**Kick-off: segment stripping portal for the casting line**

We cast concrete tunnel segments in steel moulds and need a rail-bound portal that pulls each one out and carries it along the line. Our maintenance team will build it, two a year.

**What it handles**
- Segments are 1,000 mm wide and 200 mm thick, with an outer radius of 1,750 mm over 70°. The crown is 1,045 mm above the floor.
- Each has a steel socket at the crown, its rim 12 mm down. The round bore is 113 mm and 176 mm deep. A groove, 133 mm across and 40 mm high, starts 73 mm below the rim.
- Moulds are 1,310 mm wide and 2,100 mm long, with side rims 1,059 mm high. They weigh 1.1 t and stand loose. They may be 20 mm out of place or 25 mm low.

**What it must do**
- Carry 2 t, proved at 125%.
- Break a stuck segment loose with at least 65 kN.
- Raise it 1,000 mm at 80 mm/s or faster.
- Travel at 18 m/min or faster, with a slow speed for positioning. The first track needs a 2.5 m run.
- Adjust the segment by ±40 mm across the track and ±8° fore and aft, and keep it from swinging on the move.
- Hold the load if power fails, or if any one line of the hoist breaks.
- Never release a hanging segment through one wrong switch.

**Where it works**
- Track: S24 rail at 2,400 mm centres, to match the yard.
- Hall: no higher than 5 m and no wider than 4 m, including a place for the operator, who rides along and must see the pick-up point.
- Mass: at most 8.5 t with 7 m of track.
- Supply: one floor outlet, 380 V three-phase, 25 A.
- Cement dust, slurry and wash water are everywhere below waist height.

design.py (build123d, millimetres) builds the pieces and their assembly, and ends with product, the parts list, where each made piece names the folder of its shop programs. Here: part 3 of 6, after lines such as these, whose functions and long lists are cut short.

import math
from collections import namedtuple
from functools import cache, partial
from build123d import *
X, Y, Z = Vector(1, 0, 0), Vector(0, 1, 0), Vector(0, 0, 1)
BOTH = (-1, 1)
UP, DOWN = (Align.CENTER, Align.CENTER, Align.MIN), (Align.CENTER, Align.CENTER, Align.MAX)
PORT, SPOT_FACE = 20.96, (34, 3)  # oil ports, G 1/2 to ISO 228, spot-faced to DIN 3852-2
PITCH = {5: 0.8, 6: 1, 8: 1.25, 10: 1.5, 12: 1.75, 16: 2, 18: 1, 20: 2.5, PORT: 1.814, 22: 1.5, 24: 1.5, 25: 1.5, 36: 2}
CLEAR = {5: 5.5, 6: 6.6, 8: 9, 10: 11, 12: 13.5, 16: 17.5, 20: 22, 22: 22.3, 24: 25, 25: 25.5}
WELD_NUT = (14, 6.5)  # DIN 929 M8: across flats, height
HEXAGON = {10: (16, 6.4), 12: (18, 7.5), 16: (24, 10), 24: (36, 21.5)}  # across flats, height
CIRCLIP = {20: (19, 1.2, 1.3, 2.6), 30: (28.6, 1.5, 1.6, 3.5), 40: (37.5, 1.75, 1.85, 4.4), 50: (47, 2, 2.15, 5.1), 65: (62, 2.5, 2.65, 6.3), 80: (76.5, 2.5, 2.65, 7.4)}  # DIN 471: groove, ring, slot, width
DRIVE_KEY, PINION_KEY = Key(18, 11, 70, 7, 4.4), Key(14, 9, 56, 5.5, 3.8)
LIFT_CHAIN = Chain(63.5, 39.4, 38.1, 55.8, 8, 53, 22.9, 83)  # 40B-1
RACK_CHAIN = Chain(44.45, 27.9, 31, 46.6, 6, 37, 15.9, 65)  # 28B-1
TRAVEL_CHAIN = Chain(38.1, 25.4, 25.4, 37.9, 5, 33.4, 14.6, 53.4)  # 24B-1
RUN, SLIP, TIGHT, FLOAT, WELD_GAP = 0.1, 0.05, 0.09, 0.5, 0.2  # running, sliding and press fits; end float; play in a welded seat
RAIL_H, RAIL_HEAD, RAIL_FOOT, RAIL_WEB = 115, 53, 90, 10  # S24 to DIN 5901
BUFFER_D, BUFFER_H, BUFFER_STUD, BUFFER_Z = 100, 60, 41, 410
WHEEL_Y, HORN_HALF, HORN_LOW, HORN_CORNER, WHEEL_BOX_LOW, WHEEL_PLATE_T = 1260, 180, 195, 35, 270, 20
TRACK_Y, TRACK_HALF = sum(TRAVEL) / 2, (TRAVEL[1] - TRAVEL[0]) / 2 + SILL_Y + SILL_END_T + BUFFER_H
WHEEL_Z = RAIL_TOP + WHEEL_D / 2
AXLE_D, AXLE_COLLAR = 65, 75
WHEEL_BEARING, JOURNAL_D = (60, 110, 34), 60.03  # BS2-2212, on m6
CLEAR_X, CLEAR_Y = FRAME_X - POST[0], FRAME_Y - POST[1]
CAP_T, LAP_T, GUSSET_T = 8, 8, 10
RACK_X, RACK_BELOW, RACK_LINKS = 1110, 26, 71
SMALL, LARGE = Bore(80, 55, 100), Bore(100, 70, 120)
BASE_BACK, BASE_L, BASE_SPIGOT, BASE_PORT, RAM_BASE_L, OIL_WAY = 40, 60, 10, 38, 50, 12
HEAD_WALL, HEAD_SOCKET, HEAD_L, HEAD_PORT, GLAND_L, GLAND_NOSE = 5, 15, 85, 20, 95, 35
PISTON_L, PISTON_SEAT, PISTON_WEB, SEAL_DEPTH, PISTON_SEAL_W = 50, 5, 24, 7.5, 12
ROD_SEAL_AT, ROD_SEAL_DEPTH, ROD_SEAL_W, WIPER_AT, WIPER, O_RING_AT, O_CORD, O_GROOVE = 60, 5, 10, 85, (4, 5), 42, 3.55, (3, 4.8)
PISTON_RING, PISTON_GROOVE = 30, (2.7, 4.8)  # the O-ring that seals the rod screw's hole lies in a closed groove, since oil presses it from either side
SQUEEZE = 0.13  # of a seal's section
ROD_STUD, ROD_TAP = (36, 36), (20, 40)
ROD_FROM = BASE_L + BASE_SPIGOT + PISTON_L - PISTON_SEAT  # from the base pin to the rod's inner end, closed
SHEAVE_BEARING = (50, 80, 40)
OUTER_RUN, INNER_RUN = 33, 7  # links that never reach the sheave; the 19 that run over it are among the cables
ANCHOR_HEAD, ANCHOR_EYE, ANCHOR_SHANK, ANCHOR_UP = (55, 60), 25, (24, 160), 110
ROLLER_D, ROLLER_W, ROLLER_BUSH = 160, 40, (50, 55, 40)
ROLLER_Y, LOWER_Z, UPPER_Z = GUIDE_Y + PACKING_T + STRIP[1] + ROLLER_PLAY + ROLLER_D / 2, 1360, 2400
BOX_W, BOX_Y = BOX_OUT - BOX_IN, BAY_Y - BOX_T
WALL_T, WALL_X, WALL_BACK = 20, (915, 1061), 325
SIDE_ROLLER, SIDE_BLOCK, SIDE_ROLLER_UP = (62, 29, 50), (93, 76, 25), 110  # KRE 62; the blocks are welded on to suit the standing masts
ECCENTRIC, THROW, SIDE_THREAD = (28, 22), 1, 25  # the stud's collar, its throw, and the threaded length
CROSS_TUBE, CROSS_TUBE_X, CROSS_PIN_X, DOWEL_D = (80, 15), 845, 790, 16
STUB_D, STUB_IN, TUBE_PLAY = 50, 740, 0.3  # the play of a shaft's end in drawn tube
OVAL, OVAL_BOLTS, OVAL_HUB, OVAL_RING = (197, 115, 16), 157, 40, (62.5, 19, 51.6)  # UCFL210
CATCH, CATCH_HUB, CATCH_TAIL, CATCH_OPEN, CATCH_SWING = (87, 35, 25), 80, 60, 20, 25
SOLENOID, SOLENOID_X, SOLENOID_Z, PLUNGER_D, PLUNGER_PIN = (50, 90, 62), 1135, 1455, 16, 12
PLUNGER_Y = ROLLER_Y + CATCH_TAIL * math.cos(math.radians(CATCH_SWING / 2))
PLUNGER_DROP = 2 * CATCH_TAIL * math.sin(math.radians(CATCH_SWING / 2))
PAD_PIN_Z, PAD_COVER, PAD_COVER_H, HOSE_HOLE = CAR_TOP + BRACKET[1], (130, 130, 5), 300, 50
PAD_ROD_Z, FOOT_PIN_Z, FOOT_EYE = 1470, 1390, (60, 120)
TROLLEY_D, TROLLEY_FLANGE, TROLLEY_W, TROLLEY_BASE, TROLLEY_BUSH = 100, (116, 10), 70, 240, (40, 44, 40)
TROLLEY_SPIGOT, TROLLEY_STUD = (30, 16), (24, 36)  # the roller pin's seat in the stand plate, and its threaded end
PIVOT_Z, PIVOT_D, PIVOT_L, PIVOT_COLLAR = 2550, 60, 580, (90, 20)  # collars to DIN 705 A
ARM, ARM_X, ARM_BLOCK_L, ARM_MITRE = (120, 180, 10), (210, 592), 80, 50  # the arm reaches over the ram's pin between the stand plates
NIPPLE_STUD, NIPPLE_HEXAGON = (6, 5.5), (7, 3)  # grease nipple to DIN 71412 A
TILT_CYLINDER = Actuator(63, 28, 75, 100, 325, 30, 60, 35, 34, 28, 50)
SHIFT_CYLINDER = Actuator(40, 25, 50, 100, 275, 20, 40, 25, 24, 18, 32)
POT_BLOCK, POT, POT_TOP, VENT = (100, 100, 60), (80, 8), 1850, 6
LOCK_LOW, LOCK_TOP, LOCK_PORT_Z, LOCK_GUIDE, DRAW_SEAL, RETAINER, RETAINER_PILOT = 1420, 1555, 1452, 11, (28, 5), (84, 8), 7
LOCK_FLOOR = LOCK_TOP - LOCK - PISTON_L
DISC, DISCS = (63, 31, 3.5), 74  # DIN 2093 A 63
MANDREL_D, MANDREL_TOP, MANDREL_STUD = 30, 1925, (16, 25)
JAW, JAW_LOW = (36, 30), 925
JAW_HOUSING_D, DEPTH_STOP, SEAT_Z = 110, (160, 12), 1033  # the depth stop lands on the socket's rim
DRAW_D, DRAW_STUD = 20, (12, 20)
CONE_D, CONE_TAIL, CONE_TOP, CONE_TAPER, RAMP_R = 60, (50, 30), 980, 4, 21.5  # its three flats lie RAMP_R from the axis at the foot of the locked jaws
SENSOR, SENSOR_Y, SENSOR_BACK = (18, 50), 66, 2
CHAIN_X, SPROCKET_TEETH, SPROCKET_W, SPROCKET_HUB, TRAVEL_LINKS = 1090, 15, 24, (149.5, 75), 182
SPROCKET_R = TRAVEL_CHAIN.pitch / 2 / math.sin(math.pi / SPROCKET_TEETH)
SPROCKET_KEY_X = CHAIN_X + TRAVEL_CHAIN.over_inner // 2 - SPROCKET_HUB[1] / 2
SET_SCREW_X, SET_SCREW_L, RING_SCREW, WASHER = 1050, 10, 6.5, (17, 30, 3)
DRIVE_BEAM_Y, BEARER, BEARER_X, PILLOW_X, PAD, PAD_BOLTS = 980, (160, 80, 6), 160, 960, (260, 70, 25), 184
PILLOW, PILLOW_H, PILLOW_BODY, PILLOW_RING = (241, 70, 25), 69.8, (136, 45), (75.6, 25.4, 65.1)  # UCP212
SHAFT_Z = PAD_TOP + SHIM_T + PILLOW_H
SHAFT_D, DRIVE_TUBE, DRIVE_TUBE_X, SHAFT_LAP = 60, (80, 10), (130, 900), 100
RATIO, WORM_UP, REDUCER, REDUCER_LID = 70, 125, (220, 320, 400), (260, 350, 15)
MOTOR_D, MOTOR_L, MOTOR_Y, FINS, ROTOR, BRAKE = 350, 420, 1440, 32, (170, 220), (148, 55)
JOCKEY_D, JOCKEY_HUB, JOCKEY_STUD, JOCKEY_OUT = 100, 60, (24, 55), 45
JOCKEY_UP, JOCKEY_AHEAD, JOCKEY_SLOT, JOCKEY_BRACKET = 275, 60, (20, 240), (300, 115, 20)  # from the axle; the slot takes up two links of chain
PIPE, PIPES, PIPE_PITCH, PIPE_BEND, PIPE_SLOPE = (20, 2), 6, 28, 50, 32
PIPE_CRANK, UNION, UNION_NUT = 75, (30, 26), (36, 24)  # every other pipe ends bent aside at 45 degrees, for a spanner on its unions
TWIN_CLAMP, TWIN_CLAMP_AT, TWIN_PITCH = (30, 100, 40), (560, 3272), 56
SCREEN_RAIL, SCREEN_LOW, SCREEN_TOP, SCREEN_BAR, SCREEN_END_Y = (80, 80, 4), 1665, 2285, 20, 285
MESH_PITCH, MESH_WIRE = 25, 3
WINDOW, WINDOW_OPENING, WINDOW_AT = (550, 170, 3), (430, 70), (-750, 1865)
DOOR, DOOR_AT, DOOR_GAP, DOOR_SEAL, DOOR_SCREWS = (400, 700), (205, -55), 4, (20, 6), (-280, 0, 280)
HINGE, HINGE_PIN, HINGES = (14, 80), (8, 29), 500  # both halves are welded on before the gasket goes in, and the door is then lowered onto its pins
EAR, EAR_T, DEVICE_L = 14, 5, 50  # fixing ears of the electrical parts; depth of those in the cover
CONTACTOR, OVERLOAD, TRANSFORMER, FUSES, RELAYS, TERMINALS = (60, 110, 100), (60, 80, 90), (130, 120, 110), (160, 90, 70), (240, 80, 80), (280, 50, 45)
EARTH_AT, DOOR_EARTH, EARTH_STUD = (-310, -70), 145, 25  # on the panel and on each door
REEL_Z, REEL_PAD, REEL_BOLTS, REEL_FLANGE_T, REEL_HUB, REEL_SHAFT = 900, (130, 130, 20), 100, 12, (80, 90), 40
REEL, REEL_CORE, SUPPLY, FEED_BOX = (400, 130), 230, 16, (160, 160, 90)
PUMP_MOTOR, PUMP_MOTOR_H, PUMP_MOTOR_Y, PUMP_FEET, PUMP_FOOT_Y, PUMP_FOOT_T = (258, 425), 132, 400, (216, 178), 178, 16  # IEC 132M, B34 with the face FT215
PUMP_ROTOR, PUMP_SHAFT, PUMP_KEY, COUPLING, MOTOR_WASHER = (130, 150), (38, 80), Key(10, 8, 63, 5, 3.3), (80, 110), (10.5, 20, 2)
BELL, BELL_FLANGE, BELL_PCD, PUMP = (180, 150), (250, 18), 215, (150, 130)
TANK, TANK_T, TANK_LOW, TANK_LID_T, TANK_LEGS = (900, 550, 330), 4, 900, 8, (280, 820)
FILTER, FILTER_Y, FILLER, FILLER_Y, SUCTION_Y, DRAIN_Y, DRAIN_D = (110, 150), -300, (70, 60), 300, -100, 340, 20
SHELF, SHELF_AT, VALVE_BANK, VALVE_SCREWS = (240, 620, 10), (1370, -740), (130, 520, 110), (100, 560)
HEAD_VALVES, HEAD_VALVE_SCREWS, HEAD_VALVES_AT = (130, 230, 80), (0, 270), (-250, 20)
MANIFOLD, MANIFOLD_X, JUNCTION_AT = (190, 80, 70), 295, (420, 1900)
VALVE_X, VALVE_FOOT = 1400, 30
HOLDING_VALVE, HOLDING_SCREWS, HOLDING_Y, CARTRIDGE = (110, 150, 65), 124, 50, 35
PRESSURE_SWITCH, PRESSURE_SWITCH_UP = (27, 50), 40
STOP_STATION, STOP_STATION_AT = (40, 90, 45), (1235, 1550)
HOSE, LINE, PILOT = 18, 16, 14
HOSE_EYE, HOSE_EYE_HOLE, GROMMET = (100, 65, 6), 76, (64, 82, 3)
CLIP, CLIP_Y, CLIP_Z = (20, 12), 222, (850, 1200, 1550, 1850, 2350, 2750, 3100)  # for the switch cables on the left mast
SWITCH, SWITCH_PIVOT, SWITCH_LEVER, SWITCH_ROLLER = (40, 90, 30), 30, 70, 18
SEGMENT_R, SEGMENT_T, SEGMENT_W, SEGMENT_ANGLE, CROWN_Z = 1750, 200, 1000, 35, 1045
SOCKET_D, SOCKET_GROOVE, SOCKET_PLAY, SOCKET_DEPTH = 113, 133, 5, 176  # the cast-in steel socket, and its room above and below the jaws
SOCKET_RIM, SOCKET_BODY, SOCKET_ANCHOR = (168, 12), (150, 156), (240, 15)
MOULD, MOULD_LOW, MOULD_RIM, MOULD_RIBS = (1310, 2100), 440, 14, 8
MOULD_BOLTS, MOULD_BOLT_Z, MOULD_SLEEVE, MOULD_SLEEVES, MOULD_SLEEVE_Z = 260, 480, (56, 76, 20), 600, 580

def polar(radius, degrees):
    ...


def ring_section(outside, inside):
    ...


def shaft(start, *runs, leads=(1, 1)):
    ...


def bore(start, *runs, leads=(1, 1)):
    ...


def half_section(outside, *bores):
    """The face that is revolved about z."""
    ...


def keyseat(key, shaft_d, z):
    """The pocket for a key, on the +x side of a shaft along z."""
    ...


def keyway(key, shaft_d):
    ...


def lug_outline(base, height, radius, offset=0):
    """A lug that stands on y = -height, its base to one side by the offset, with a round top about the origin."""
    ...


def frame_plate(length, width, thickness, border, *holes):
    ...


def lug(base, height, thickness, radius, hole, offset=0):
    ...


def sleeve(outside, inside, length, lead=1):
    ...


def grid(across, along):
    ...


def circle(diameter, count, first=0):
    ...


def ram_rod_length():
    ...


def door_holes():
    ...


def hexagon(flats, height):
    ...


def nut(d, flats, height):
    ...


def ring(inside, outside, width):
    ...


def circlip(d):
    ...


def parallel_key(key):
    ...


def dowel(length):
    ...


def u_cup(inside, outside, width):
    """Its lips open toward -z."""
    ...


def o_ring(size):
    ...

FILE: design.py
def make_gland_nut():
    return nut(25, 30, 4)


def make_panel_nut():
    return nut(22, 27, 4)


def make_tube_dowel():
    return dowel(CROSS_TUBE[0])


def make_arm_dowel():
    return dowel(ARM[0])


def make_drive_key():
    return parallel_key(DRIVE_KEY)


def make_pinion_key():
    return parallel_key(PINION_KEY)


def make_circlip_20():
    return circlip(20)


def make_circlip_30():
    return circlip(30)


def make_circlip_40():
    return circlip(40)


def make_circlip_50():
    return circlip(50)


def make_circlip_65():
    return circlip(65)


def make_circlip_80():
    return circlip(80)


def make_pivot_collar():
    with BuildPart() as collar:
        add(sleeve(PIVOT_COLLAR[0], PIVOT_D, PIVOT_COLLAR[1]))
        with Locations(Plane((0, 0, PIVOT_COLLAR[1] / 2), z_dir=X)):
            Cylinder(10 / 2, PIVOT_COLLAR[0], align=UP, mode=Mode.SUBTRACT)
    return collar.part


def make_rod_seal():
    return u_cup(SMALL.rod, SMALL.rod + 2 * ROD_SEAL_DEPTH, ROD_SEAL_W)


def make_ram_rod_seal():
    return u_cup(LARGE.rod, LARGE.rod + 2 * ROD_SEAL_DEPTH, ROD_SEAL_W)


def make_draw_rod_seal():
    return u_cup(DRAW_D, *DRAW_SEAL)


def make_wiper():
    return ring(SMALL.rod, SMALL.rod + 2 * WIPER[0], WIPER[1])


def make_ram_wiper():
    return ring(LARGE.rod, LARGE.rod + 2 * WIPER[0], WIPER[1])


def make_piston_seal():
    return ring(SMALL.bore - 2 * SEAL_DEPTH, SMALL.bore + 2 * SQUEEZE * SEAL_DEPTH, PISTON_SEAL_W)


def make_ram_piston_seal():
    return ring(LARGE.bore - 2 * SEAL_DEPTH, LARGE.bore + 2 * SQUEEZE * SEAL_DEPTH, PISTON_SEAL_W)


def make_gland_ring():
    return o_ring(SMALL)


def make_ram_gland_ring():
    return o_ring(LARGE)


def make_rod_end_seal():
    with BuildPart() as seal:
        Torus((PISTON_RING + O_CORD) / 2, O_CORD / 2)
    return seal.part


def hose_adaptor(grip):
    with BuildPart() as adaptor:
        revolve(half_section(shaft(-12, (PORT, 12), (20, 30))), Axis.Z)
        add(hexagon(27, grip))
        Hole(OIL_WAY / 2)
    return adaptor.part


def make_port_adaptor():
    return hose_adaptor(14)


def make_burst_valve():
    return hose_adaptor(24)  # without its disc and spring


def make_grease_nipple():
    with BuildPart() as nipple:  # without its ball and spring
        revolve(half_section(shaft(-NIPPLE_STUD[1], NIPPLE_STUD, (4.5, 6), (4.5, 6.5, 1.5), (6.5, 4.5, 2.5), leads=(0.5, 0))), Axis.Z)
        add(hexagon(*NIPPLE_HEXAGON))
        Hole(1)
    return nipple.part


def make_pipe_union():
    flats, height = UNION_NUT
    with BuildPart() as union:  # ISO 8434-1, 20 S; the pipe ends at z = 0
        add(Pos(0, 0, -height) * hexagon(flats, height))
        Cylinder(UNION[0] / 2, UNION[1], align=UP)
        add(Pos(0, 0, 2) * hexagon(32, 8))
        Cylinder(PIPE[0] / 2, height, align=DOWN, mode=Mode.SUBTRACT)
        Hole(PIPE[0] / 2 - PIPE[1])
    return union.part


def make_twin_clamp():
    with BuildPart() as clamp:
        Box(*TWIN_CLAMP, align=UP)
        add(Pos(0, 0, TWIN_CLAMP[2]) * hexagon(*HEXAGON[10]))
        with Locations(*[Plane((0, y, TWIN_CLAMP[2] / 2), z_dir=X) for _, y in grid(0, TWIN_PITCH)]):
            Hole(LINE / 2)
    return clamp.part


def make_roller_bush():
    return ring(*ROLLER_BUSH)


def make_wall_bush():
    return ring(*ROLLER_BUSH[:2], WALL_T)


def make_head_roller_bush():
    return ring(*TROLLEY_BUSH)


def raceway(d, width, before=0, after=0):
    """Where the two rings of a bearing part: the rolling elements go with the inner one."""
    return (d, before + width / 4), (d + 6, width / 2), (d, width / 4 + after)


def inner_ring(inside, race, width, before=0, after=0):
    with BuildPart() as piece:
        revolve(half_section(shaft(0, *raceway(race, width, before, after), leads=(0.5, 0.5)), bore(0, (inside, before + width + after))), Axis.Z)
    return piece.part


def outer_race(race, width, start=0):
    lip, track, _ = raceway(race + RUN, width)
    return bore(start, (lip[0], lip[1] - SLIP), (track[0], track[1] + 2 * SLIP), (lip[0], lip[1] - SLIP), leads=(0, 0))


def outer_ring(inside, outside, width):
    with BuildPart() as piece:
        revolve(half_section(shaft(0, (outside, width)), outer_race((inside + outside) / 2, width)), Axis.Z)
    return piece.part


def insert_ring(inside, size, width):
    """The wide inner ring of a housed bearing, with its hole for a set screw."""
    race, middle, length = size
    with BuildPart() as piece:
        add(inner_ring(inside, race, width, middle - width / 2, length - middle - width / 2))
        with Locations(Plane((0, 0, length - RING_SCREW), z_dir=X)):
            Cylinder(10 / 2, race, align=UP, mode=Mode.SUBTRACT)
    return piece.part


def make_wheel_bearing_inner():
    return inner_ring(WHEEL_BEARING[0], sum(WHEEL_BEARING[:2]) / 2, WHEEL_BEARING[2])


def make_wheel_bearing_outer():
    return outer_ring(*WHEEL_BEARING)


def make_sheave_bearing_inner():
    return inner_ring(SHEAVE_BEARING[0], sum(SHEAVE_BEARING[:2]) / 2, SHEAVE_BEARING[2], FLOAT, FLOAT)


def make_sheave_bearing_outer():
    return outer_ring(*SHEAVE_BEARING)

def make_pillow_block():
    with BuildPart() as block:
        Box(*PILLOW, align=UP)
        with BuildSketch(Plane.XZ):
            with Locations((0, PILLOW_H)):
                add(lug_outline(PILLOW_BODY[0], PILLOW_H, PILLOW_BODY[0] / 2))
        extrude(amount=PILLOW_BODY[1] / 2, both=True)
        revolve(Plane((0, 0, PILLOW_H), X, Y) * half_section(outer_race(PILLOW_RING[0], PILLOW_BODY[1], -PILLOW_BODY[1] / 2)), Axis((0, 0, PILLOW_H), Y), mode=Mode.SUBTRACT)
        with Locations(*grid(PAD_BOLTS, 0)):
            Hole(20 / 2)
    return block.part


def make_pillow_block_ring():
    return insert_ring(SHAFT_D, PILLOW_RING, PILLOW_BODY[1])


def make_flange_bearing():
    with BuildPart() as unit:
        with BuildSketch():
            Circle(OVAL[1] / 2)
            for way in (-1, 1):
                with Locations(Location((way * OVAL_BOLTS / 2, 0), -90 * way)):
                    add(lug_outline(OVAL[1] - 15, OVAL_BOLTS / 2 - 27, (OVAL[0] - OVAL_BOLTS) / 2))
        extrude(amount=OVAL[2])
        Cone(OVAL[1] / 2 - 2, OVAL[1] / 2 - 6, OVAL_HUB, align=UP)
        revolve(half_section(outer_race(OVAL_RING[0], OVAL_HUB)), Axis.Z, mode=Mode.SUBTRACT)
        with Locations(*grid(OVAL_BOLTS, 0)):
            Hole(19 / 2)
    return unit.part


def make_flange_bearing_ring():
    return insert_ring(STUB_D, OVAL_RING, OVAL_HUB)


def make_side_roller_stud():
    d, width, stud = SIDE_ROLLER
    with BuildPart() as piece:
        revolve(half_section(shaft(-stud, (24, stud), (44, 4), (30, width - 6), (44, 3))), Axis.Z)
        with Locations((THROW, 0)):
            Cylinder(ECCENTRIC[0] / 2 - SLIP / 2, ECCENTRIC[1], align=DOWN)
        add(Pos(0, 0, width - 7) * hexagon(14, 8), mode=Mode.SUBTRACT)
    return piece.part


def make_side_roller():
    d, width, _ = SIDE_ROLLER
    with BuildPart() as piece:
        revolve(half_section(shaft(1, (d, width)), bore(1, (45, 3.1), (30 + RUN, width - 6.2), (45, 3.1), leads=(0, 0))), Axis.Z)
    return piece.part


# ======== Bought parts: chains and track

def chain(size, pins, outer_first=False, sprockets=()):
    """Roller chain through the given pin centres, in the plane z = 0."""
    ends = grid(size.pitch, 0)
    with BuildSketch() as side:
        with BuildLine():
            neck = Vector(size.pitch / 2, 0) + polar(size.height / 2, 120)
            for way in BOTH:
                ThreePointArc((way * neck.X, -way * neck.Y), (way * (size.pitch + size.height) / 2, 0), way * neck)
                ThreePointArc(way * neck, (0, way * 0.34 * size.height), (-way * neck.X, way * neck.Y))
        make_face()
    with BuildPart() as inner_plate:
        extrude(Pos(0, 0, size.inside / 2) * side.sketch, amount=(size.over_inner - size.inside) / 2, dir=Z)
    with BuildPart() as inner_link:
        add(inner_plate.part)
        with Locations(*ends):
            Cylinder(size.roller / 2, size.inside)
        mirror(about=Plane.XY)
    with BuildPart() as outer_plate:
        extrude(Pos(0, 0, size.over_inner / 2) * side.sketch, amount=size.plate, dir=Z)
        with Locations(*[(x, y, size.over_inner / 2) for x, y in ends]):
            Cylinder(size.pin / 2, (size.width - size.over_inner) / 2, align=UP)
    solids = []
    for k, (a, b) in enumerate(zip(pins, pins[1:])):
        place = Location((a + b) / 2, math.degrees(math.atan2(b.Y - a.Y, b.X - a.X)))
        in_mesh = any((p - centre).length < SPROCKET_R + size.pitch for p in (a, b) for centre in sprockets)  # no rollers between the teeth
        if k % 2 == outer_first and not in_mesh:
            solids.append(place * inner_link.solid())
        else:
            solids += [place * Rot(turn, 0, 0) * (inner_plate if k % 2 == outer_first else outer_plate).solid() for turn in (0, 180)]
    if outer_first:  # the connecting pins
        solids += [Solid.make_cylinder(size.pin / 2, size.over_inner, Plane(p - Z * size.over_inner / 2)) for p in (pins[0], pins[-1])]
    return Part(Compound(solids).wrapped)


def make_outer_lift_chain():
    return chain(LIFT_CHAIN, [X * k * LIFT_CHAIN.pitch for k in range(OUTER_RUN + 1)], outer_first=True)


def make_inner_lift_chain():
    return chain(LIFT_CHAIN, [X * k * LIFT_CHAIN.pitch for k in range(INNER_RUN + 1)], outer_first=True)


def make_rack():
    return chain(RACK_CHAIN, [Vector((k - RACK_BELOW) * RACK_CHAIN.pitch, 0) for k in range(RACK_LINKS + 1)], outer_first=True)


def make_travel_chain():
    top, reach = Vector(SHAFT_Z - WHEEL_Z, 0), SPROCKET_TEETH // 4 + 1
    wrap = [polar(SPROCKET_R, 360 * k / SPROCKET_TEETH) for k in range(-reach, reach + 1)]
    run, to_jockey = TRAVEL_LINKS // 2 - 2 * reach, round(JOCKEY_UP / TRAVEL_CHAIN.pitch)
    jockey = Vector(JOCKEY_UP, -JOCKEY_AHEAD - (JOCKEY_D + TRAVEL_CHAIN.roller) / 2)

    def strand(start, end, links):
        return [start + (end - start) * k / links for k in range(links)]

    pins = [*(top + p for p in wrap[:-1]), *strand(top + wrap[-1], -wrap[0], run), *(-p for p in wrap[:-1]),
            *strand(-wrap[-1], jockey, to_jockey), *strand(jockey, top + wrap[0], run - to_jockey), top + wrap[0]]
    return chain(TRAVEL_CHAIN, pins, sprockets=(Vector(), top))


def make_sprocket():
    seat, tip = TRAVEL_CHAIN.roller / 2 + 0.2, SPROCKET_R + TRAVEL_CHAIN.roller / 3
    with BuildPart() as sprocket:
        with BuildSketch():
            Circle(tip)
            with PolarLocations(SPROCKET_R, SPROCKET_TEETH):
                add(lug_outline(TRAVEL_CHAIN.pitch, seat, seat), rotation=90, mode=Mode.SUBTRACT)
        extrude(amount=SPROCKET_W / 2, both=True)
        with Locations((0, 0, SPROCKET_KEY_X - CHAIN_X)):
            Cylinder(SPROCKET_HUB[0] / 2, SPROCKET_HUB[1])
        Hole(AXLE_D / 2)
        add(keyway(DRIVE_KEY, AXLE_D), mode=Mode.SUBTRACT)
        with Locations(Plane((0, 0, SET_SCREW_X - CHAIN_X), z_dir=X)):
            Cylinder(10 / 2, SPROCKET_HUB[0] / 2, align=UP, mode=Mode.SUBTRACT)
    return sprocket.part


def rail_section():
    half = [(RAIL_FOOT / 2, 0), (RAIL_FOOT / 2, 8), (RAIL_WEB / 2, 18), (RAIL_WEB / 2, RAIL_H - 32), (RAIL_HEAD / 2, RAIL_H - 25), (RAIL_HEAD / 2, RAIL_H)]
    with BuildSketch() as section:
        Polygon(*half, *[(-x, y) for x, y in half[::-1]], align=None)
        fillet(section.vertices().group_by(Axis.Y)[-1], 8)
    return section.sketch


def make_rail():
    with BuildPart() as rail:
        extrude(rail_section(), amount=TRACK_HALF, both=True)
    return rail.part


def make_buffer():
    with BuildPart() as buffer:
        revolve(half_section(shaft(-BUFFER_STUD, (16, BUFFER_STUD), (BUFFER_D, BUFFER_H), leads=(1, 8))), Axis.Z)
    return buffer.part


# ======== Bought parts: the geared brake motor. Its z is the worm's axis, from the flange to the fan, and its x points up

def finned_section(d):
    with BuildSketch() as section:
        Circle(0.42 * d)
        with PolarLocations(0.45 * d, FINS):
            Rectangle(0.1 * d, 0.02 * d)
    return section.sketch


def output_plane():
    return Plane((-WORM_UP, 0, WHEEL_Y - MOTOR_Y), X, Y)


def make_reducer_case():
    wide, long, high = REDUCER
    middle, foot = WHEEL_Y - MOTOR_Y, -WORM_UP - PILLOW_H
    with BuildPart() as case:
        with Locations((120 - high / 2, 0, middle)):
            Box(high, wide, long)
            Box(high - 24, wide - 50, long - 50, mode=Mode.SUBTRACT)
        with Locations(Plane((120, 0, middle), Y, X)):
            Box(*REDUCER_LID, align=UP)
            with Locations(*[(x, y, REDUCER_LID[2]) for x, y in grid(wide, long)]):
                add(hexagon(*HEXAGON[10]))
        Cylinder(125, -middle - long / 2, align=DOWN)
        with Locations(*[Plane((foot, way * (BEARER_X - 10), middle), Z, X) for way in (-1, 1)]):
            Box(PAD[0], PAD[1] + 20, PILLOW[2], align=UP)
        with Locations(Plane((foot, 0, middle), Z, X)):
            with Locations(*grid(PAD_BOLTS, 2 * BEARER_X)):
                Hole(CLEAR[16] / 2, PILLOW[2])
        with Locations(output_plane()):
            Hole((SHAFT_D + RUN) / 2)
        Cylinder(20 + RUN / 2, -middle + long / 2 - 8, align=DOWN, mode=Mode.SUBTRACT)
    return case.part


def make_worm_wheel():
    reach = DRIVE_TUBE_X[0] + SHAFT_LAP
    with BuildPart() as wheel:
        with Locations(output_plane()):
            Cylinder((SHAFT_D - TUBE_PLAY) / 2, 2 * reach)
            Cylinder((SHAFT_D - SLIP) / 2, 2 * (DRIVE_TUBE_X[0] - 1))
            Cylinder(45, REDUCER[0] - 50.2)
            Cylinder(WORM_UP - 25.5, 45)
        with Locations(*[Plane((0, way * (reach - SHAFT_LAP / 2), WHEEL_Y - MOTOR_Y), z_dir=X) for way in (-1, 1)]):
            Hole(DOWEL_D / 2)
    return wheel.part


def make_travel_rotor():
    end = WHEEL_Y - MOTOR_Y - REDUCER[1] / 2 + 8.1
    with BuildPart() as rotor:  # worm, rotor, brake disc and fan on one shaft
        revolve(half_section(shaft(end, (40, 110), (50, 90), (40, -end - 200 + (MOTOR_L - ROTOR[1]) / 2), ROTOR, (40, (MOTOR_L - ROTOR[1]) / 2 + RUN),
                                   (BRAKE[0] - 30, 10), (25, BRAKE[1]), (0.7 * MOTOR_D, 20))), Axis.Z)
    return rotor.part


def make_travel_stator():
    with BuildPart() as stator:
        Cone(0.3 * MOTOR_D, 0.42 * MOTOR_D, 40, align=UP)
        extrude(Pos(0, 0, 40) * finned_section(MOTOR_D), amount=MOTOR_L - 40)
        with Locations((0, 0, 40)):
            Cylinder(ROTOR[0] / 2 + 0.5, MOTOR_L - 70, align=UP, mode=Mode.SUBTRACT)
        Hole(20 + RUN / 2)
        with Locations((MOTOR_D / 2 + 28, 0, 110)):  # eye bolt
            Torus(22, 6)
        with Locations(Plane((MOTOR_D / 2 + 8, 0, 110), z_dir=X)):
            Cylinder(12, 0.2 * MOTOR_D, align=DOWN)
        with Locations((0, MOTOR_D / 2, MOTOR_L / 2)):  # terminal box
            Box(120, 100, 120)
    return stator.part


def make_travel_brake():
    with BuildPart() as brake:
        revolve(half_section(shaft(MOTOR_L, BRAKE), bore(MOTOR_L, (BRAKE[0] - 26, 10.3), (27, BRAKE[1] - 10.3))), Axis.Z)
    return brake.part


def make_fan_cowl():
    d = 0.84 * MOTOR_D
    with BuildPart() as cowl:
        revolve(half_section(shaft(MOTOR_L, (d, 110), leads=(0, 12)), bore(MOTOR_L, (d - 4, 97), (d - 4, d - 26, 11), leads=(0, 0))), Axis.Z)
        with PolarLocations(0.3 * d, 12):
            Hole(16, 2 * MOTOR_L)
    return cowl.part


# ======== Bought parts: hydraulics and electrics

def cylinder_eye(size, x, way):
    with BuildPart() as eye:
        with Locations(Plane((x, 0, 0), z_dir=Y)):
            Cylinder(size.eye / 2, size.eye_w)
        with Locations((x + way * size.neck / 2, 0, 0)):
            Box(size.neck, size.eye_w, 0.8 * size.eye)
        with Locations(Plane((x, 0, 0), z_dir=Y)):
            Hole(size.pin / 2 + RUN)
    return eye.part


def ports_of(size):
    return size.neck + size.base + 4, size.neck + size.base + size.piston + size.stroke


def bought_barrel(size):
    floor, front = size.neck + size.base, size.closed - size.neck - 12
    with BuildPart() as barrel:
        with Locations(Plane.YZ.offset(size.neck)):
            Cylinder(size.tube / 2, front - size.neck, align=UP)
        with Locations(*[(x, 0, size.tube / 2 + 10) for x in ports_of(size)]):
            Cylinder(11, 15, align=DOWN)
            Cylinder(7, 12, align=DOWN, mode=Mode.SUBTRACT)
        with Locations(Plane.YZ.offset(floor)):
            Cylinder(size.bore / 2, size.piston + size.stroke, align=UP, mode=Mode.SUBTRACT)
            Cylinder((size.rod + RUN) / 2, size.closed, align=UP, mode=Mode.SUBTRACT)
        add(cylinder_eye(size, 0, 1))
    return barrel.part


def bought_rod(size):
    floor = size.neck + size.base
    with BuildPart() as rod:
        with Locations(Plane.YZ.offset(floor)):
            Cylinder((size.bore - RUN) / 2, size.piston, align=UP)
            Cylinder(size.rod / 2, size.closed - size.neck + 2 - floor, align=UP)
        add(cylinder_eye(size, size.closed, -1))
    return rod.part


def make_tilt_barrel():
    return bought_barrel(TILT_CYLINDER)


def make_tilt_rod():
    return bought_rod(TILT_CYLINDER)


def make_shift_barrel():
    return bought_barrel(SHIFT_CYLINDER)


def make_shift_rod():
    return bought_rod(SHIFT_CYLINDER)


def make_disc_springs():
    outside, inside, thickness = DISC
    step = (POT_TOP - LOCK_FLOOR - PISTON_L) / DISCS
    with BuildPart() as disc:
        with BuildSketch(Plane.XZ):
            Polygon((inside / 2, step - thickness), (outside / 2, 0), (outside / 2, thickness), (inside / 2, step), align=None)
        revolve(axis=Axis.Z)
    return Part(Compound([Pos(0, 0, (k + k % 2) * step) * Rot(180 * (k % 2), 0, 0) * disc.solid() for k in range(DISCS)]).wrapped)


def make_wire_mesh():
    """Two layers of wires, cut out for the window."""
    long, high = CLEAR_Y - SCREEN_END_Y + SCREEN_BAR / 2, SCREEN_TOP - SCREEN_LOW
    window = (WINDOW_AT[0] + CLEAR_Y, WINDOW_AT[1] - SCREEN_LOW)
    wires = []
    for k, (way, across) in enumerate(((X, Y), (Y, X))):
        length, breadth = (long, high)[k], (high, long)[k]
        for step in range(SCREEN_BAR // 2, int(breadth), MESH_PITCH):
            cut = abs(step - window[1 - k]) < WINDOW_OPENING[1 - k] / 2
            for start, end in [(0, window[k] - WINDOW_OPENING[k] / 2), (window[k] + WINDOW_OPENING[k] / 2, length)] if cut else [(0, length)]:
                wires.append(Solid.make_cylinder(MESH_WIRE / 2, end - start, Plane(way * start + across * step - Z * (k + 0.5) * MESH_WIRE, z_dir=way)))
    return Part(Compound(wires).wrapped)


def make_pump_motor():
    d, length = PUMP_MOTOR
    with BuildPart() as motor:
        extrude(finned_section(d), amount=length - 100)
        Cylinder(BELL_FLANGE[0] / 2, 25, align=UP)
        with Locations(*circle(BELL_PCD, 4, 45)):
            Hole(12 / 2, 20)
        with Locations((0, 0, length - 100)):
            Cylinder(d / 2, 100, align=UP)
        with Locations((d / 2 + 15, 0, 150)):  # terminal box
            Box(88, 120, 120)
        with Locations(Plane((-PUMP_MOTOR_H, 0, PUMP_FOOT_Y), Y, X)):
            Box(PUMP_FEET[0] + 40, PUMP_FEET[1] + 40, PUMP_FOOT_T, align=UP)
            Box(PUMP_FEET[0] - 60, PUMP_FEET[1], 50, align=UP)
            with Locations(*grid(*PUMP_FEET)):
                Hole(12 / 2, PUMP_FOOT_T)
            with Locations(*[(x + math.copysign(10, x), y, PUMP_FOOT_T) for x, y in grid(*PUMP_FEET)]):  # the fins stop short of the bolts
                Box(50, 30, d, align=UP, mode=Mode.SUBTRACT)
        revolve(half_section(bore(0, (40 + RUN, 40), (PUMP_ROTOR[0] + 1, PUMP_ROTOR[1] + 100), (40 + RUN, 50), (d - 30, 60), leads=(0, 0))), Axis.Z, mode=Mode.SUBTRACT)
    return motor.part


def make_pump_rotor():
    shoulder = (48, 50 - RUN)
    with BuildPart() as rotor:  # with its fan and its key
        revolve(half_section(shaft(-PUMP_SHAFT[1], (PUMP_SHAFT[0] + 0.02, PUMP_SHAFT[1]), (40, 40 + RUN), shoulder, PUMP_ROTOR, shoulder, (40, 65), (PUMP_MOTOR[0] - 60, 25))), Axis.Z)
        add(keyseat(PUMP_KEY, PUMP_SHAFT[0], -PUMP_SHAFT[1] / 2))
    return rotor.part


def make_pump_gear():
    with BuildPart() as gear:  # the driven gear, its shaft and the coupling
        revolve(half_section(shaft(-BELL[1] - 90, (60, 50), (25, BELL[1] + 40 - COUPLING[1] - 5), COUPLING), bore(-PUMP_SHAFT[1], (PUMP_SHAFT[0], PUMP_SHAFT[1] - 5), leads=(0, 1))), Axis.Z)
        Box(PUMP_SHAFT[0] / 2 + PUMP_KEY.in_hub, PUMP_KEY.w, PUMP_SHAFT[1], align=(Align.MIN, Align.CENTER, Align.MAX), mode=Mode.SUBTRACT)
    return gear.part


def make_pump():
    with BuildPart() as pump:
        revolve(half_section(shaft(-BELL[1] - PUMP[1], PUMP, (BELL[0], BELL[1] - BELL_FLANGE[1]), BELL_FLANGE, leads=(10, 1)),
                             bore(-BELL[1] - 90 - RUN, (60 + RUN, 50 + 2 * RUN), (25 + RUN, 55 - RUN), (BELL[0] - 24, BELL[1] - 15), leads=(0, 1))), Axis.Z)
        with Locations(*circle(BELL_PCD, 4, 45)):
            Hole(CLEAR[12] / 2)
        with Locations(*[Plane(p - Z * (BELL[1] + PUMP[1]), z_dir=-Z) for p in circle(PUMP[0] - 50, 6)]):
            add(hexagon(*HEXAGON[10]))
    return pump.part


def tank_fitting(d, height, reach, stud=25):
    with BuildPart() as fitting:
        revolve(half_section(shaft(-reach, (stud - 3, reach - 12), (stud, 12), (stud + 11, 12), (d, height), leads=(1, 4))), Axis.Z)
    return fitting.part


def make_return_filter():
    return tank_fitting(*FILTER, TANK[1] - 100)


def make_filler_breather():
    return tank_fitting(*FILLER, 80)


def make_suction_pipe():
    return tank_fitting(44, 44, TANK[1] - 40, 36)


def make_drain_plug():
    with BuildPart() as drain:
        Cylinder(SPOT_FACE[0] / 2, 20, align=UP)
        add(Pos(0, 0, 20) * hexagon(27, 8))
    return drain.part


def valve_bank(size, screws, valves, levers):
    wide, long, high = size
    with BuildPart() as bank:
        Box(wide, screws[1] + 30, VALVE_FOOT, align=UP)
        Box(wide, long, high, align=UP)
        with Locations((0, 0, high + 30)):
            with GridLocations(0, long / valves, 1, valves):
                Box(90, 48, 60)
                Cylinder(23, 220, rotation=(0, 90, 0))  # a solenoid at each end
                if levers:
                    Cylinder(6, 170, align=UP)
                    with Locations((0, 0, 170)):
                        Cylinder(15, 35)
        with Locations(*grid(*screws)):
            Hole(CLEAR[10] / 2)
    return bank.part


def make_valve_bank():
    return valve_bank(VALVE_BANK, VALVE_SCREWS, 4, levers=True)


def make_head_valves():
    return valve_bank(HEAD_VALVES, HEAD_VALVE_SCREWS, 4, levers=False)


def make_manifold():
    with BuildPart() as block:
        Box(*MANIFOLD, align=UP)
        with Locations(Plane((0, 0, MANIFOLD[2] / 2), X, Y)):
            with GridLocations(MANIFOLD[0] / PIPES, 0, PIPES, 1):
                Hole(OIL_WAY / 2)
        with Locations((0, 0, MANIFOLD[2])):
            with GridLocations(MANIFOLD[0] / PIPES, 0, PIPES, 1):
                Hole(OIL_WAY / 2 - 1, MANIFOLD[2] / 2)
    return block.part


def make_holding_valve():
    with BuildPart() as valve:
        Box(*HOLDING_VALVE[:2], VALVE_FOOT, align=UP)
        Box(HOLDING_VALVE[0], HOLDING_VALVE[1] - 56, HOLDING_VALVE[2], align=UP)
        with Locations(*[Plane((x, 0, HOLDING_VALVE[2] - 17), z_dir=Y) for x in (-CARTRIDGE, CARTRIDGE)]):
            Cylinder(14, HOLDING_VALVE[1] + 90)
        with Locations(Plane((-HOLDING_VALVE[0] / 2, 0, PRESSURE_SWITCH_UP), z_dir=-X)):
            Cylinder(PRESSURE_SWITCH[0] / 2, PRESSURE_SWITCH[1], align=UP)
        with Locations(*grid(0, HOLDING_SCREWS)):
            Hole(CLEAR[10] / 2)
    return valve.part


def eared_case(size, terminals=0):
    """An electrical part that two M5 screws hold by its ears."""
    wide, high, deep = size
    with BuildPart() as case:
        Box(wide, high, deep, align=UP)
        Box(wide + 2 * EAR, 20, EAR_T, align=UP)
        with Locations(*grid(wide + EAR, 0)):
            Hole(CLEAR[5] / 2)
        if terminals:
            with Locations((0, 0, deep)):
                with GridLocations(wide / terminals, high, terminals, 2):
                    Box(0.7 * wide / terminals, 30, 30, mode=Mode.SUBTRACT)
    return case.part


def make_contactor():
    return eared_case(CONTACTOR, 4)


def make_overload_relay():
    return eared_case(OVERLOAD, 3)


def make_transformer():
    return eared_case(TRANSFORMER, 2)


def make_fuse_block():
    return eared_case(FUSES, 4)


def make_relay_block():
    return eared_case(RELAYS, 8)


def make_terminal_strip():
    return eared_case(TERMINALS, 28)


def make_junction_box():
    return eared_case((*SWITCH[:2], 45))


def make_stop_station():
    with BuildPart() as station:
        add(eared_case(STOP_STATION))
        revolve(half_section(shaft(STOP_STATION[2], (29.5, 11), (18, 6), (40, 22), leads=(0, 3))), Axis.Z)
    return station.part


def make_signal_horn():
    with BuildPart() as horn:
        add(eared_case(STOP_STATION))
        revolve(half_section(shaft(STOP_STATION[2], (24, 40, 25), (40, 5)), bore(STOP_STATION[2] + 5, (20, 34, 25), leads=(0, 0))), Axis.Z)
    return horn.part


def make_seat_switch():
    with BuildPart() as switch:  # with its lock nut
        Cylinder(SENSOR[0] / 2, SENSOR[1], align=UP)
        add(Pos(0, 0, DEPTH_STOP[1] - SENSOR_BACK) * hexagon(24, 4))
    return switch.part


def make_reel_hub():
    with BuildPart() as hub:  # flange, slip ring case and spindle
        Box(*REEL_PAD[:2], REEL_FLANGE_T, align=UP)
        with Locations(*grid(REEL_BOLTS, REEL_BOLTS)):
            Hole(CLEAR[12] / 2)
        revolve(half_section(shaft(0, REEL_HUB, (REEL_SHAFT - RUN, REEL[1] + 2 * FLOAT), (REEL_HUB[0], 8), leads=(0, 1))), Axis.Z)
    return hub.part


def make_reel_drum():
    cheek = (REEL[0], 3)
    with BuildPart() as drum:  # its spring lies in the core
        revolve(half_section(shaft(0, cheek, (REEL_CORE, REEL[1] - 2 * cheek[1]), cheek), bore(0, (REEL_SHAFT, REEL[1]))), Axis.Z)
    return drum.part


def make_feed_box():
    with BuildPart() as box:
        Box(*FEED_BOX, align=UP)
        with Locations(Plane((0, -FEED_BOX[1] / 2, FEED_BOX[2] / 3), z_dir=-Y)):  # the gland that takes the reel's pull
            Cylinder(SUPPLY, 40, align=UP)
    return box.part


def make_door_seal():
    return frame_plate(*DOOR, DOOR_SEAL[1], DOOR_SEAL[0], door_holes())


def make_hinge_pin_half():
    with BuildPart() as half:  # with its pin
        revolve(half_section(shaft(-HINGE[1] / 2, (HINGE[0], HINGE[1] / 2), HINGE_PIN, leads=(4, 1))), Axis.Z)
    return half.part


def make_hinge_socket_half():
    with BuildPart() as half:
        revolve(half_section(shaft(0, (HINGE[0], HINGE[1] / 2), leads=(0, 4)), bore(0, (HINGE_PIN[0] + 2 * RUN, HINGE_PIN[1] + 1), leads=(0, 0))), Axis.Z)
    return half.part


def make_solenoid():
    with BuildPart() as case:
        add(eared_case(SOLENOID))
        with Locations(Plane((0, SOLENOID[1] / 2 - 10, BOX_Y - PLUNGER_Y), z_dir=Y)):
            Cylinder(PLUNGER_D / 2 + RUN, SOLENOID[1], align=DOWN, mode=Mode.SUBTRACT)
            Cylinder(PLUNGER_D / 2 + 4 + RUN, 40 + PLUNGER_DROP, align=DOWN, mode=Mode.SUBTRACT)
    return case.part


def make_plunger():
    top = SOLENOID_Z + SOLENOID[1] / 2 - 10 - LOWER_Z - PLUNGER_DROP / 2
    with BuildPart() as plunger:
        revolve(half_section(shaft(-10, (PLUNGER_D, top - 30), (PLUNGER_D + 8, 40))), Axis.Z)
        with Locations(Plane.YZ):
            Cylinder(PLUNGER_PIN / 2, SOLENOID_X - RACK_X + CATCH[2] / 2, align=DOWN)
    return plunger.part


def make_limit_switch():
    with BuildPart() as switch:
        add(eared_case((*SWITCH[:2], SWITCH[2] - CAP_T)))
        with Locations((0, SWITCH_PIVOT, 5)):
            Cylinder(4 + RUN / 2, SWITCH[2], align=UP, mode=Mode.SUBTRACT)
            Cylinder(7, 5, align=UP, mode=Mode.SUBTRACT)
        with Locations(Plane((0, -SWITCH[1] / 2, 11), z_dir=-Y)):  # cable gland
            Cylinder(9, 18, align=UP)
    return switch.part


def make_switch_lever():
    low = SWITCH[2] - CAP_T + 1
    with BuildPart() as lever:
        revolve(half_section(shaft(5.1, (13, 4.8), (8, low - 9.9), leads=(0, 0))), Axis.Z)
        with BuildSketch(Plane.XY.offset(low)):
            with Locations((SWITCH_LEVER / 2, 0)):
                SlotCenterToCenter(SWITCH_LEVER, 10)
        extrude(amount=4)
        with Locations((SWITCH_LEVER, 0, low + 4)):
            Cylinder(SWITCH_ROLLER / 2, 9, align=UP)
    return lever.part


def panel_device(head, height):
    with BuildPart() as device:  # for a hole of 22.3 to IEC 60947-5-1; without the contact block that clips on behind its nut
        revolve(half_section(shaft(-DEVICE_L, (19, DEVICE_L - 13), (22, 13), (29.5, 11), (18, 6), (head, height), leads=(1, 3))), Axis.Z)
    return device.part


def turn_switch(head):
    with BuildPart() as switch:
        add(panel_device(head, 6))
        with Locations((0, 0, 23)):
            Box(head / 4, head - 8, 14, align=UP)
    return switch.part


def make_stop_button():
    return panel_device(40, 22)


def make_selector():
    return turn_switch(29)


def make_release_button():
    return panel_device(29, 8)


def make_key_switch():
    return turn_switch(26)


def make_signal_lamp():
    return panel_device(26, 10)


def make_isolator():
    return turn_switch(64)


def make_earth_stud():
    with BuildPart() as stud:
        Cylinder(8 / 2, EARTH_STUD, align=UP)
        Cylinder(24 / 2, 3, align=UP)
        for z in (3, 13):
            add(Pos(0, 0, z) * hexagon(13, 6.5))
    return stud.part


def make_grommet():
    inside, outside, lip = GROMMET
    with BuildPart() as grommet:
        revolve(half_section(shaft(-HOSE_EYE[2] / 2 - lip, (outside, lip), (HOSE_EYE_HOLE, HOSE_EYE[2]), (outside, lip)), bore(-HOSE_EYE[2] / 2 - lip, (inside, HOSE_EYE[2] + 2 * lip))), Axis.Z)
    return grommet.part


def make_cable_clip():
    return lug(CLIP[0], CLIP[0] / 2, CLIP[1], CLIP[0] / 2, CLIP[1])


def make_cable_gland():
    with BuildPart() as piece:
        revolve(half_section(shaft(-8, (25, 8), (27, 30), leads=(1, 3))), Axis.Z)
        add(hexagon(30, 8))
        Hole(17 / 2)
    return piece.part


# ======== The work: x lies along the track, y points up from the arc's centre

def sector(inside, outside):
    with BuildSketch() as section:
        add(ring_section(2 * outside, 2 * inside))
        Polygon((0, 0), polar(2 * outside, 90 - SEGMENT_ANGLE), polar(2 * outside, 90 + SEGMENT_ANGLE), align=None, mode=Mode.INTERSECT)
    return section.sketch


def socket_outside():
    return shaft(-SOCKET_RIM[1] - SOCKET_BODY[1] - SOCKET_ANCHOR[1], SOCKET_ANCHOR, SOCKET_BODY, SOCKET_RIM, leads=(0, 0))


def make_socket():
    neck, groove = SEAT_Z - JAW_LOW - JAW[1] - SOCKET_PLAY, JAW[1] + 2 * SOCKET_PLAY
    with BuildPart() as socket:  # about z, from its rim down
        revolve(half_section(socket_outside(), bore(-SOCKET_DEPTH, (SOCKET_D, SOCKET_DEPTH - neck - groove), (SOCKET_GROOVE, groove), (SOCKET_D, neck), leads=(0, 1))), Axis.Z)
    return socket.part


def make_segment():
    with BuildPart() as pocket:
        revolve(half_section(socket_outside()), Axis.Z)
        Cylinder(SOCKET_RIM[0] / 2, SEGMENT_T, align=UP)
    with BuildPart() as segment:
        extrude(sector(SEGMENT_R - SEGMENT_T, SEGMENT_R), amount=SEGMENT_W / 2, both=True)
        with Locations(Plane((0, SEGMENT_R + SEAT_Z - CROWN_Z, 0), z_dir=Y)):
            add(pocket.part, mode=Mode.SUBTRACT)
    return segment.part


def make_mould():
    wide, long = MOULD
    floor, rim, bay = SEGMENT_R - CROWN_Z, SEGMENT_R + MOULD_RIM, (long - 20) / MOULD_RIBS
    with BuildPart() as mould:
        with BuildSketch():
            with Locations((0, floor + MOULD_LOW)):
                Rectangle(long, SEGMENT_R, align=(Align.CENTER, Align.MIN))
            Circle(rim, mode=Mode.INTERSECT)
        extrude(amount=wide / 2, both=True)
        extrude(sector(SEGMENT_R - SEGMENT_T, rim + 10), amount=SEGMENT_W / 2 + 1, both=True, mode=Mode.SUBTRACT)
        for z in (-wide / 2, SEGMENT_W / 2 + 20):  # the bays between the ribs
            with BuildSketch(Plane.XY.offset(z)):
                with Locations((0, floor + MOULD_LOW + 20)):
                    with GridLocations(bay, 0, MOULD_RIBS, 1):
                        Rectangle(bay - 20, SEGMENT_R, align=(Align.CENTER, Align.MIN))
                Circle(rim - 20, mode=Mode.INTERSECT)
            extrude(amount=(wide - SEGMENT_W) / 2 - 20, mode=Mode.SUBTRACT)
        for way in BOTH:  # the bolts and sleeves of its end walls
            with Locations(Plane((way * long / 2, floor + MOULD_BOLT_Z, 0), Z, way * X)):
                with GridLocations(MOULD_BOLTS, 0, 4, 1):
                    add(hexagon(*HEXAGON[24]))
            with Locations(Plane((way * long / 2, floor + MOULD_SLEEVE_Z, 0), Z, way * X)):
                with GridLocations(MOULD_SLEEVES, 0, 2, 1):
                    add(ring(*MOULD_SLEEVE))
        with Locations(*[(x, floor, z) for x, z in grid(long / 3, wide / 2)]):  # its trestles
            Box(120, MOULD_LOW, 120, align=(Align.CENTER, Align.MIN, Align.CENTER))
    return mould.part


# ======== Materials and finishes of the made pieces: painted S235 unless listed

YELLOW, DARK, BRIGHT, GREY = "#d9d48f paint", "#3b3a40 paint", "steel", "#6f7a72 paint"
GRADES = {
    "structural steel S355": "Cylinder base, Cylinder head, Lift barrel, Pad barrel, Ram base, Ram barrel, Ram head, Eye bar, Cross tube, Dark cross tube, Drive tube, Hanger, Pivot hub, "
                             "Pot block, Spring pot, Pot flange, Stem, Jaw housing, Stem flange, Rack lug, Rack tensioner, Guide strip, Head rail, Crosshead, Crosshead cheek, Anchor plate, Stool head",
    "steel C45": "Wheel, Axle, Sprocket shaft, Pinion shaft, Pinion, Guide roller, Head roller, Sheave, Sheave pin, Pad pin, Ram pin, Roller pin, Catch pin, "
                 "Head roller pin, Shift pin, Lift rod, Pad rod, Ram rod, Draw rod, Lock cylinder, Lock piston, Ram cap, Foot eye, Safety catch, Nose, Jockey pin, Jockey roller",
    "hardened shaft steel": "Spring mandrel",
    "alloy steel 42CrMo4": "Chain anchor, Cone, Jaw, Cylinder pin, Pivot shaft",  # quenched and tempered bar
    "cast iron": "Cylinder gland, Piston, Ram gland, Ram piston",
    "phosphor bronze": "Pivot bush, Crosshead shoe, Seal retainer",
    "rubber NBR": "Foot sole, Tank gasket",
    "aluminium 5052-H32": "Name plate",
}
LOOKS = {
    DARK: "Dark cross tube, Hanger, Yoke, Pivot hub, Pot block, Spring pot, Pot flange, Lock cylinder, Stem, Stem flange, Stem collar, Stem band, Jaw housing, Nose, Ram cap, Foot eye, Foot cheek, Foot boss, "
          "Foot rib, Foot plate, Wheel, Sheave, Window frame, Sole plate, Stop base, Stop plate, Stop rib, Striker, Tread plate, Gangway deck",
    "chrome": "Lift rod, Pad rod, Ram rod",
    BRIGHT: "Axle, Sprocket shaft, Pinion shaft, Pinion, Guide roller, Roller spacer, Catch spacer, Eye spacer, Sheave pin, Cylinder pin, Pad pin, Roller pin, Catch pin, "
            "Shift pin, Draw rod, Lock piston, Safety catch, Chain anchor, Cone, Jaw, Cylinder gland, Piston, Ram gland, Ram piston, Spring mandrel, Jockey pin, Jockey roller, "
            "Housing shim, Rack tensioner",
    "blackened steel": "Pivot shaft",
    "bronze": "Pivot bush, Crosshead shoe, Seal retainer",
    "black rubber": "Foot sole, Tank gasket",
    "aluminium": "Name plate",
}


def listed(table, kind, otherwise):
    return next((key for key, kinds in table.items() if kind in kinds.split(", ")), otherwise)


def material_of(kind):
    return listed(GRADES, kind, "mild steel S235")


def finish_of(kind):
    return listed(LOOKS, kind, YELLOW)


def thread(male, d, start, end, pitch=None):
    return {"male": male, "d": d, "pitch": pitch or PITCH[d], "from": start if isinstance(start, tuple) else (0, 0, start), "to": end if isinstance(end, tuple) else (0, 0, end)}

# Where made pieces screw together, or take a nut
THREADS = {
    "Chain anchor": [thread(True, ANCHOR_SHANK[0], ANCHOR_EYE - ANCHOR_HEAD[1] - 7.5, ANCHOR_EYE - ANCHOR_HEAD[1] - ANCHOR_SHANK[1], 3)],
    "Cylinder head": [thread(False, SMALL.bore + 10, HEAD_L - 24, HEAD_L, 2)],
    "Cylinder gland": [thread(True, SMALL.bore + 10, HEAD_L - 26.5, HEAD_L - 5, 2)],
    "Ram head": [thread(False, LARGE.bore + 10, HEAD_L - 24, HEAD_L, 2)],
    "Ram gland": [thread(True, LARGE.bore + 10, HEAD_L - 26.5, HEAD_L - 5, 2)],
    "Pad rod": [thread(True, ROD_STUD[0], PAD_PIN_Z - ROD_FROM - PAD_ROD_Z + 5, PAD_PIN_Z - ROD_FROM - PAD_ROD_Z + ROD_STUD[1])],
    "Foot eye": [thread(False, ROD_STUD[0], 0, -4 - ROD_STUD[1])],
    "Ram rod": [thread(True, ROD_STUD[0], ram_rod_length() + 5, ram_rod_length() + ROD_STUD[1])],
    "Ram cap": [thread(False, ROD_STUD[0], 0, -4 - ROD_STUD[1])],
    "Draw rod": [thread(True, DRAW_STUD[0], -5, -DRAW_STUD[1]), thread(True, DRAW_STUD[0], LOCK_FLOOR - CONE_TOP + 5, LOCK_FLOOR - CONE_TOP + DRAW_STUD[1])],
    "Lock piston": [thread(False, DRAW_STUD[0], 0, DRAW_STUD[1] + 3), thread(True, MANDREL_STUD[0], PISTON_L + 5, PISTON_L + MANDREL_STUD[1])],
    "Spring mandrel": [thread(False, MANDREL_STUD[0], 0, MANDREL_STUD[1] + 3)],
    "Cone": [thread(False, DRAW_STUD[0], CONE_TOP - JAW_LOW, CONE_TOP - JAW_LOW - DRAW_STUD[1] - 3)],
    "Jockey pin": [thread(True, JOCKEY_STUD[0], -7.5, -JOCKEY_STUD[1], 3)],
    "Head roller pin": [thread(True, TROLLEY_STUD[0], -TROLLEY_SPIGOT[1] - 7.5, -TROLLEY_SPIGOT[1] - TROLLEY_STUD[1], 3)],
}


def bought(text, grams=None, finish=None, material=None, **more):
    return {key: value for key, value in dict(bought=text, grams=grams, finish=finish, material=material, **more).items() if value is not None}


GEARED_MOTOR = "worm gearbox 70:1 with pole-changing brake motor 2.2 kW, 1420 rpm, 380 V 5 A, brake 32 N m"
PUMP_MOTOR_UNIT, PUMP_UNIT = "three-phase motor IEC 132M B34, 7.5 kW, 1450 rpm, 380 V 15 A, IP65", "gear pump 30 L/min 120 bar, with bell housing and keyed coupling"
WHEEL_UNIT, SHEAVE_UNIT = "sealed spherical roller bearing BS2-2212, 60 x 110 x 34", "sealed cylindrical roller bearing SL04 5010, 50 x 80 x 40"
PILLOW_UNIT, OVAL_UNIT = "pillow block with set-screw ball bearing insert for a 60 shaft, series 212", "two-bolt flange unit with set-screw ball bearing insert for a 50 shaft, series 210"
TILT_UNIT, SHIFT_UNIT = "hydraulic cylinder 63/28 x 100, eye ends for 30 mm pins, 180 bar", "hydraulic cylinder 40/25 x 100, eye ends for 20 mm pins, 180 bar"
CAM_FOLLOWER, SOLENOID_UNIT = "stud-type track roller bearing KRE 62 with eccentric collar, M24 x 1.5", "pull solenoid 24 V 40 W with return spring, 26 stroke, 20 N"
SWITCH_UNIT = "roller lever limit switch with return spring, trips at 20 of 70 degrees, 24 V 6 A"
REEL_UNIT, HINGE_UNIT = "spring cable reel with four slip rings sealed to IP65, 500 V 40 A, for 8 m of 4 x 4 mm2 cable", "steel lift-off hinge for welding, barrel 14, 80 long"
OILED, RUBBER, SEAL, MOULDED = "#3f3c3e paint", "black rubber", "rubber NBR", "dark grey plastic"
# Socket screws are of class 12.9, the others 8.8; all of them, and the threads of the rods, are set with locking compound, save the cabinet's roof screws (sealing compound) and door screws (grease).
BOUGHT = {
    "Housing bolt": bought("ISO4017 M12x30"),
    "Drive bolt": bought("ISO4017 M16x50"),
    "Flange bolt": bought("ISO4017 M16x35"),
    "Motor bolt": bought("ISO4017 M10x30"),
    "Motor washer": bought("ISO7089 M10"),
    "Drive washer": bought("ISO7089 M16"),
    "Stud washer": bought("ISO7089 M24"),
    "Rod screw": bought("ISO4762 M20x60"),
    "Stem screw": bought("ISO4762 M16x200"),
    "Keeper screw": bought("ISO4762 M12x55"),
    "Nose screw": bought("ISO4762 M12x35"),
    "Rack screw": bought("ISO4762 M12x50"),
    "Cap screw": bought("ISO4762 M10x40"),
    "Small screw": bought("ISO4762 M5x12"),
    "Cover screw": bought("ISO7380 M8x16"),
    "Cabinet screw": bought("ISO7380 M6x12"),
    "Door screw": bought("ISO7380 M6x20"),
    "Lid screw": bought("ISO7380 M8x20"),
    "Strap screw": bought("ISO7380 M8x35"),
    "Set screw": bought("ISO4026 M10x10"),
    "Anchor nut": bought("ISO4032 M24"),
    "Buffer nut": bought("ISO4032 M16"),
    "Grid nut": bought("ISO4032 M10"),
    "Cabinet nut": bought("ISO4032 M6"),
    "Side roller nut": bought("thin nut ISO 8675 M24 x 1.5", 60, BRIGHT, threads=[thread(False, 24, 0, 12)]),
    "Guard nut": bought("weld nut DIN 929 M8", 6, BRIGHT, "mild steel S235", threads=[thread(False, 8, 0, WELD_NUT[1])]),
    "Tube dowel": bought("heavy coiled spring pin ISO 8748 16 x 80", 90, "blackened steel", "spring steel"),
    "Arm dowel": bought("heavy coiled spring pin ISO 8748 16 x 120", 135, "blackened steel", "spring steel"),
    "Drive key": bought("parallel key DIN6885 A 18 x 11 x 70, steel C45", 103, BRIGHT),
    "Pinion key": bought("parallel key DIN6885 A 14 x 9 x 56, steel C45", 52, BRIGHT),
    "Pivot collar": bought("set collar DIN 705 A 60 x 90 x 20", 540, "blackened steel", threads=[thread(False, 10, *[(d / 2, 0, PIVOT_COLLAR[1] / 2) for d in (PIVOT_D, PIVOT_COLLAR[0])])]),
    **{f"Circlip {d}": bought(f"shaft circlip DIN 471 {d} x {t}, groove {groove} x {slot}", None, "blackened steel", "spring steel", flexible=True) for d, (groove, t, slot, _) in CIRCLIP.items()},
    "Rod seal": bought("hydraulic rod seal 55 x 65 x 10, polyurethane u-cup, 400 bar", 9.5, RUBBER, "TPU"),
    "Ram rod seal": bought("hydraulic rod seal 70 x 80 x 10, polyurethane u-cup, 400 bar", 12, RUBBER, "TPU"),
    "Draw rod seal": bought("hydraulic rod seal 20 x 28 x 5, polyurethane u-cup, 400 bar", 1.5, RUBBER, "TPU"),
    "Wiper": bought("rod wiper 55 x 63 x 5", 4, RUBBER, SEAL),
    "Ram wiper": bought("rod wiper 70 x 78 x 5", 5, RUBBER, SEAL),
    "Piston seal": bought("double-acting piston seal 80 x 65 x 12, 400 bar", 24, RUBBER, SEAL),
    "Ram piston seal": bought("double-acting piston seal 100 x 85 x 12, 400 bar", 31, RUBBER, SEAL),
    "Gland ring": bought("ORING 74x3.55"),
    "Ram gland ring": bought("ORING 94x3.55"),
    "Rod end seal": bought("ORING 30x3.55"),
    "Port adaptor": bought("straight hose adaptor G 1/2 with captive face seal, steel, 400 bar", 95, "zinc steel", threads=[thread(True, PORT, 0, -12)]),
    "Burst valve": bought("hose-burst valve in a straight hose adaptor G 1/2 with captive face seal, shuts at 40 L/min, 250 bar", 150, "zinc steel", threads=[thread(True, PORT, 0, -12)]),
    "Grease nipple": bought("grease nipple DIN 71412 A M6", 3, "zinc steel", threads=[thread(True, NIPPLE_STUD[0], 0, -NIPPLE_STUD[1])]),
    "Pipe union": bought("straight cutting-ring union ISO 8434-1 20 S, steel, 400 bar", 240, "zinc steel", "steel"),
    "Twin clamp": bought("twin pipe clamp on a weld plate, for two lines of 16", 350, YELLOW, "mild steel S235"),
    "Roller bush": bought("wrapped composite bush 50 x 55 x 40", 124, "bronze"),
    "Wall bush": bought("wrapped composite bush 50 x 55 x 20", 62, "bronze"),
    "Head roller bush": bought("wrapped composite bush 40 x 44 x 40", 79, "bronze"),
    "Wheel bearing inner": bought(WHEEL_UNIT, 590, BRIGHT),
    "Wheel bearing outer": bought(WHEEL_UNIT, 710, BRIGHT),
    "Sheave bearing inner": bought(SHEAVE_UNIT, 350, BRIGHT),
    "Sheave bearing outer": bought(SHEAVE_UNIT, 410, BRIGHT),
    "Pillow block": bought(PILLOW_UNIT, 4025, GREY),
    "Pillow block ring": bought(PILLOW_UNIT, 675, BRIGHT, threads=[thread(False, 10, *[(d / 2, 0, PILLOW_RING[2] - RING_SCREW) for d in (SHAFT_D, PILLOW_RING[0])])]),
    "Flange bearing": bought(OVAL_UNIT, 1849, YELLOW),
    "Flange bearing ring": bought(OVAL_UNIT, 351, BRIGHT, threads=[thread(False, 10, *[(d / 2, 0, OVAL_RING[2] - RING_SCREW) for d in (STUB_D, OVAL_RING[0])])]),
    "Side roller stud": bought(CAM_FOLLOWER, 370, BRIGHT, threads=[thread(True, 24, SIDE_THREAD - SIDE_ROLLER[2], -SIDE_ROLLER[2])]),
    "Side roller": bought(CAM_FOLLOWER, 420, BRIGHT),
    "Outer lift chain": bought("roller chain 40B-1, outer 33 of 59 links", 34000, OILED, "steel"),
    "Inner lift chain": bought("roller chain 40B-1, inner 7 of 59 links", 7200, OILED, "steel"),
    "Rack": bought("roller chain 28B-1, 71 links with a connecting link at each end, drawn taut as a rack", 26000, OILED, "steel"),
    "Travel chain": bought("roller chain 24B-1, 182 links, closed by a connecting link", 46000, OILED, "steel"),
    "Sprocket": bought("sprocket 24B-1, 15 teeth, bore 65 with keyway and set screw", 7000, "blackened steel",
                       threads=[thread(False, 10, (AXLE_D / 2 + DRIVE_KEY.in_hub, 0, SET_SCREW_X - CHAIN_X), (SPROCKET_HUB[0] / 2, 0, SET_SCREW_X - CHAIN_X))]),
    "Rail": bought("rail S24 to DIN 5901, 7.1 m", 173000, BRIGHT),
    "Buffer": bought("rubber buffer mount 100 x 60 M16", 800, RUBBER, "rubber", threads=[thread(True, 16, 0, -BUFFER_STUD)]),
    "Reducer case": bought(GEARED_MOTOR, 62000, GREY),
    "Worm wheel": bought(GEARED_MOTOR, 22000, BRIGHT),
    "Travel rotor": bought(GEARED_MOTOR, 24000, BRIGHT),
    "Travel stator": bought(GEARED_MOTOR, 68000, GREY),
    "Travel brake": bought(GEARED_MOTOR, 5000, DARK),
    "Fan cowl": bought(GEARED_MOTOR, 2300, GREY),
    "Tilt barrel": bought(TILT_UNIT, 4900, DARK),
    "Tilt rod": bought(TILT_UNIT, 2800, "chrome"),
    "Shift barrel": bought(SHIFT_UNIT, 2034, DARK),
    "Shift rod": bought(SHIFT_UNIT, 1250, "chrome"),
    "Disc springs": bought("stack of 74 disc springs DIN 2093 A 63, 63 x 31 x 3.5, free length 363", 4800, "blackened steel", "spring steel"),
    "Wire mesh": bought("welded wire mesh 25 x 25 x 3, cut to size", 3300, YELLOW, "mild steel S235"),
    "Pump motor": bought(PUMP_MOTOR_UNIT, 37000, DARK, threads=[thread(False, 12, (p.X, p.Y, 0), (p.X, p.Y, 20)) for p in circle(BELL_PCD, 4, 45)]),
    "Pump": bought(PUMP_UNIT, 11000, DARK),
    "Pump rotor": bought(PUMP_MOTOR_UNIT, 16000, BRIGHT),
    "Pump gear": bought(PUMP_UNIT, 3500, BRIGHT),
    "Return filter": bought("tank-top return filter 60 L/min, 25 micron", 1800, DARK, threads=[thread(True, 25, 0, -12)]),
    "Filler breather": bought("filler breather cap with strainer and dipstick", 300, "zinc steel", threads=[thread(True, 25, 0, -12)]),
    "Suction pipe": bought("suction pipe 33 x 3 with strainer and union", 1600, "zinc steel", threads=[thread(True, 36, 0, -12)]),
    "Drain plug": bought("weld-on drain socket G 1/2 with its plug", 180, BRIGHT, "mild steel S235"),
    "Valve bank": bought("open-centre bank of four 4/3 solenoid valves NG6, 24 V 30 W, with hand levers, throttles, main and port relief valves", 42000, DARK),
    "Head valves": bought("bank of four solenoid valves NG6, 24 V 30 W: shift and tilt with throttles and double check valves, their float, and the lock with a 45 bar reducing valve", 22000, DARK),
    "Manifold": bought("weld-on manifold block, six lines with branches, 250 bar", 7500, DARK, "mild steel S235"),
    "Junction box": bought("junction box with 20 terminals, IP65", 250, GREY),
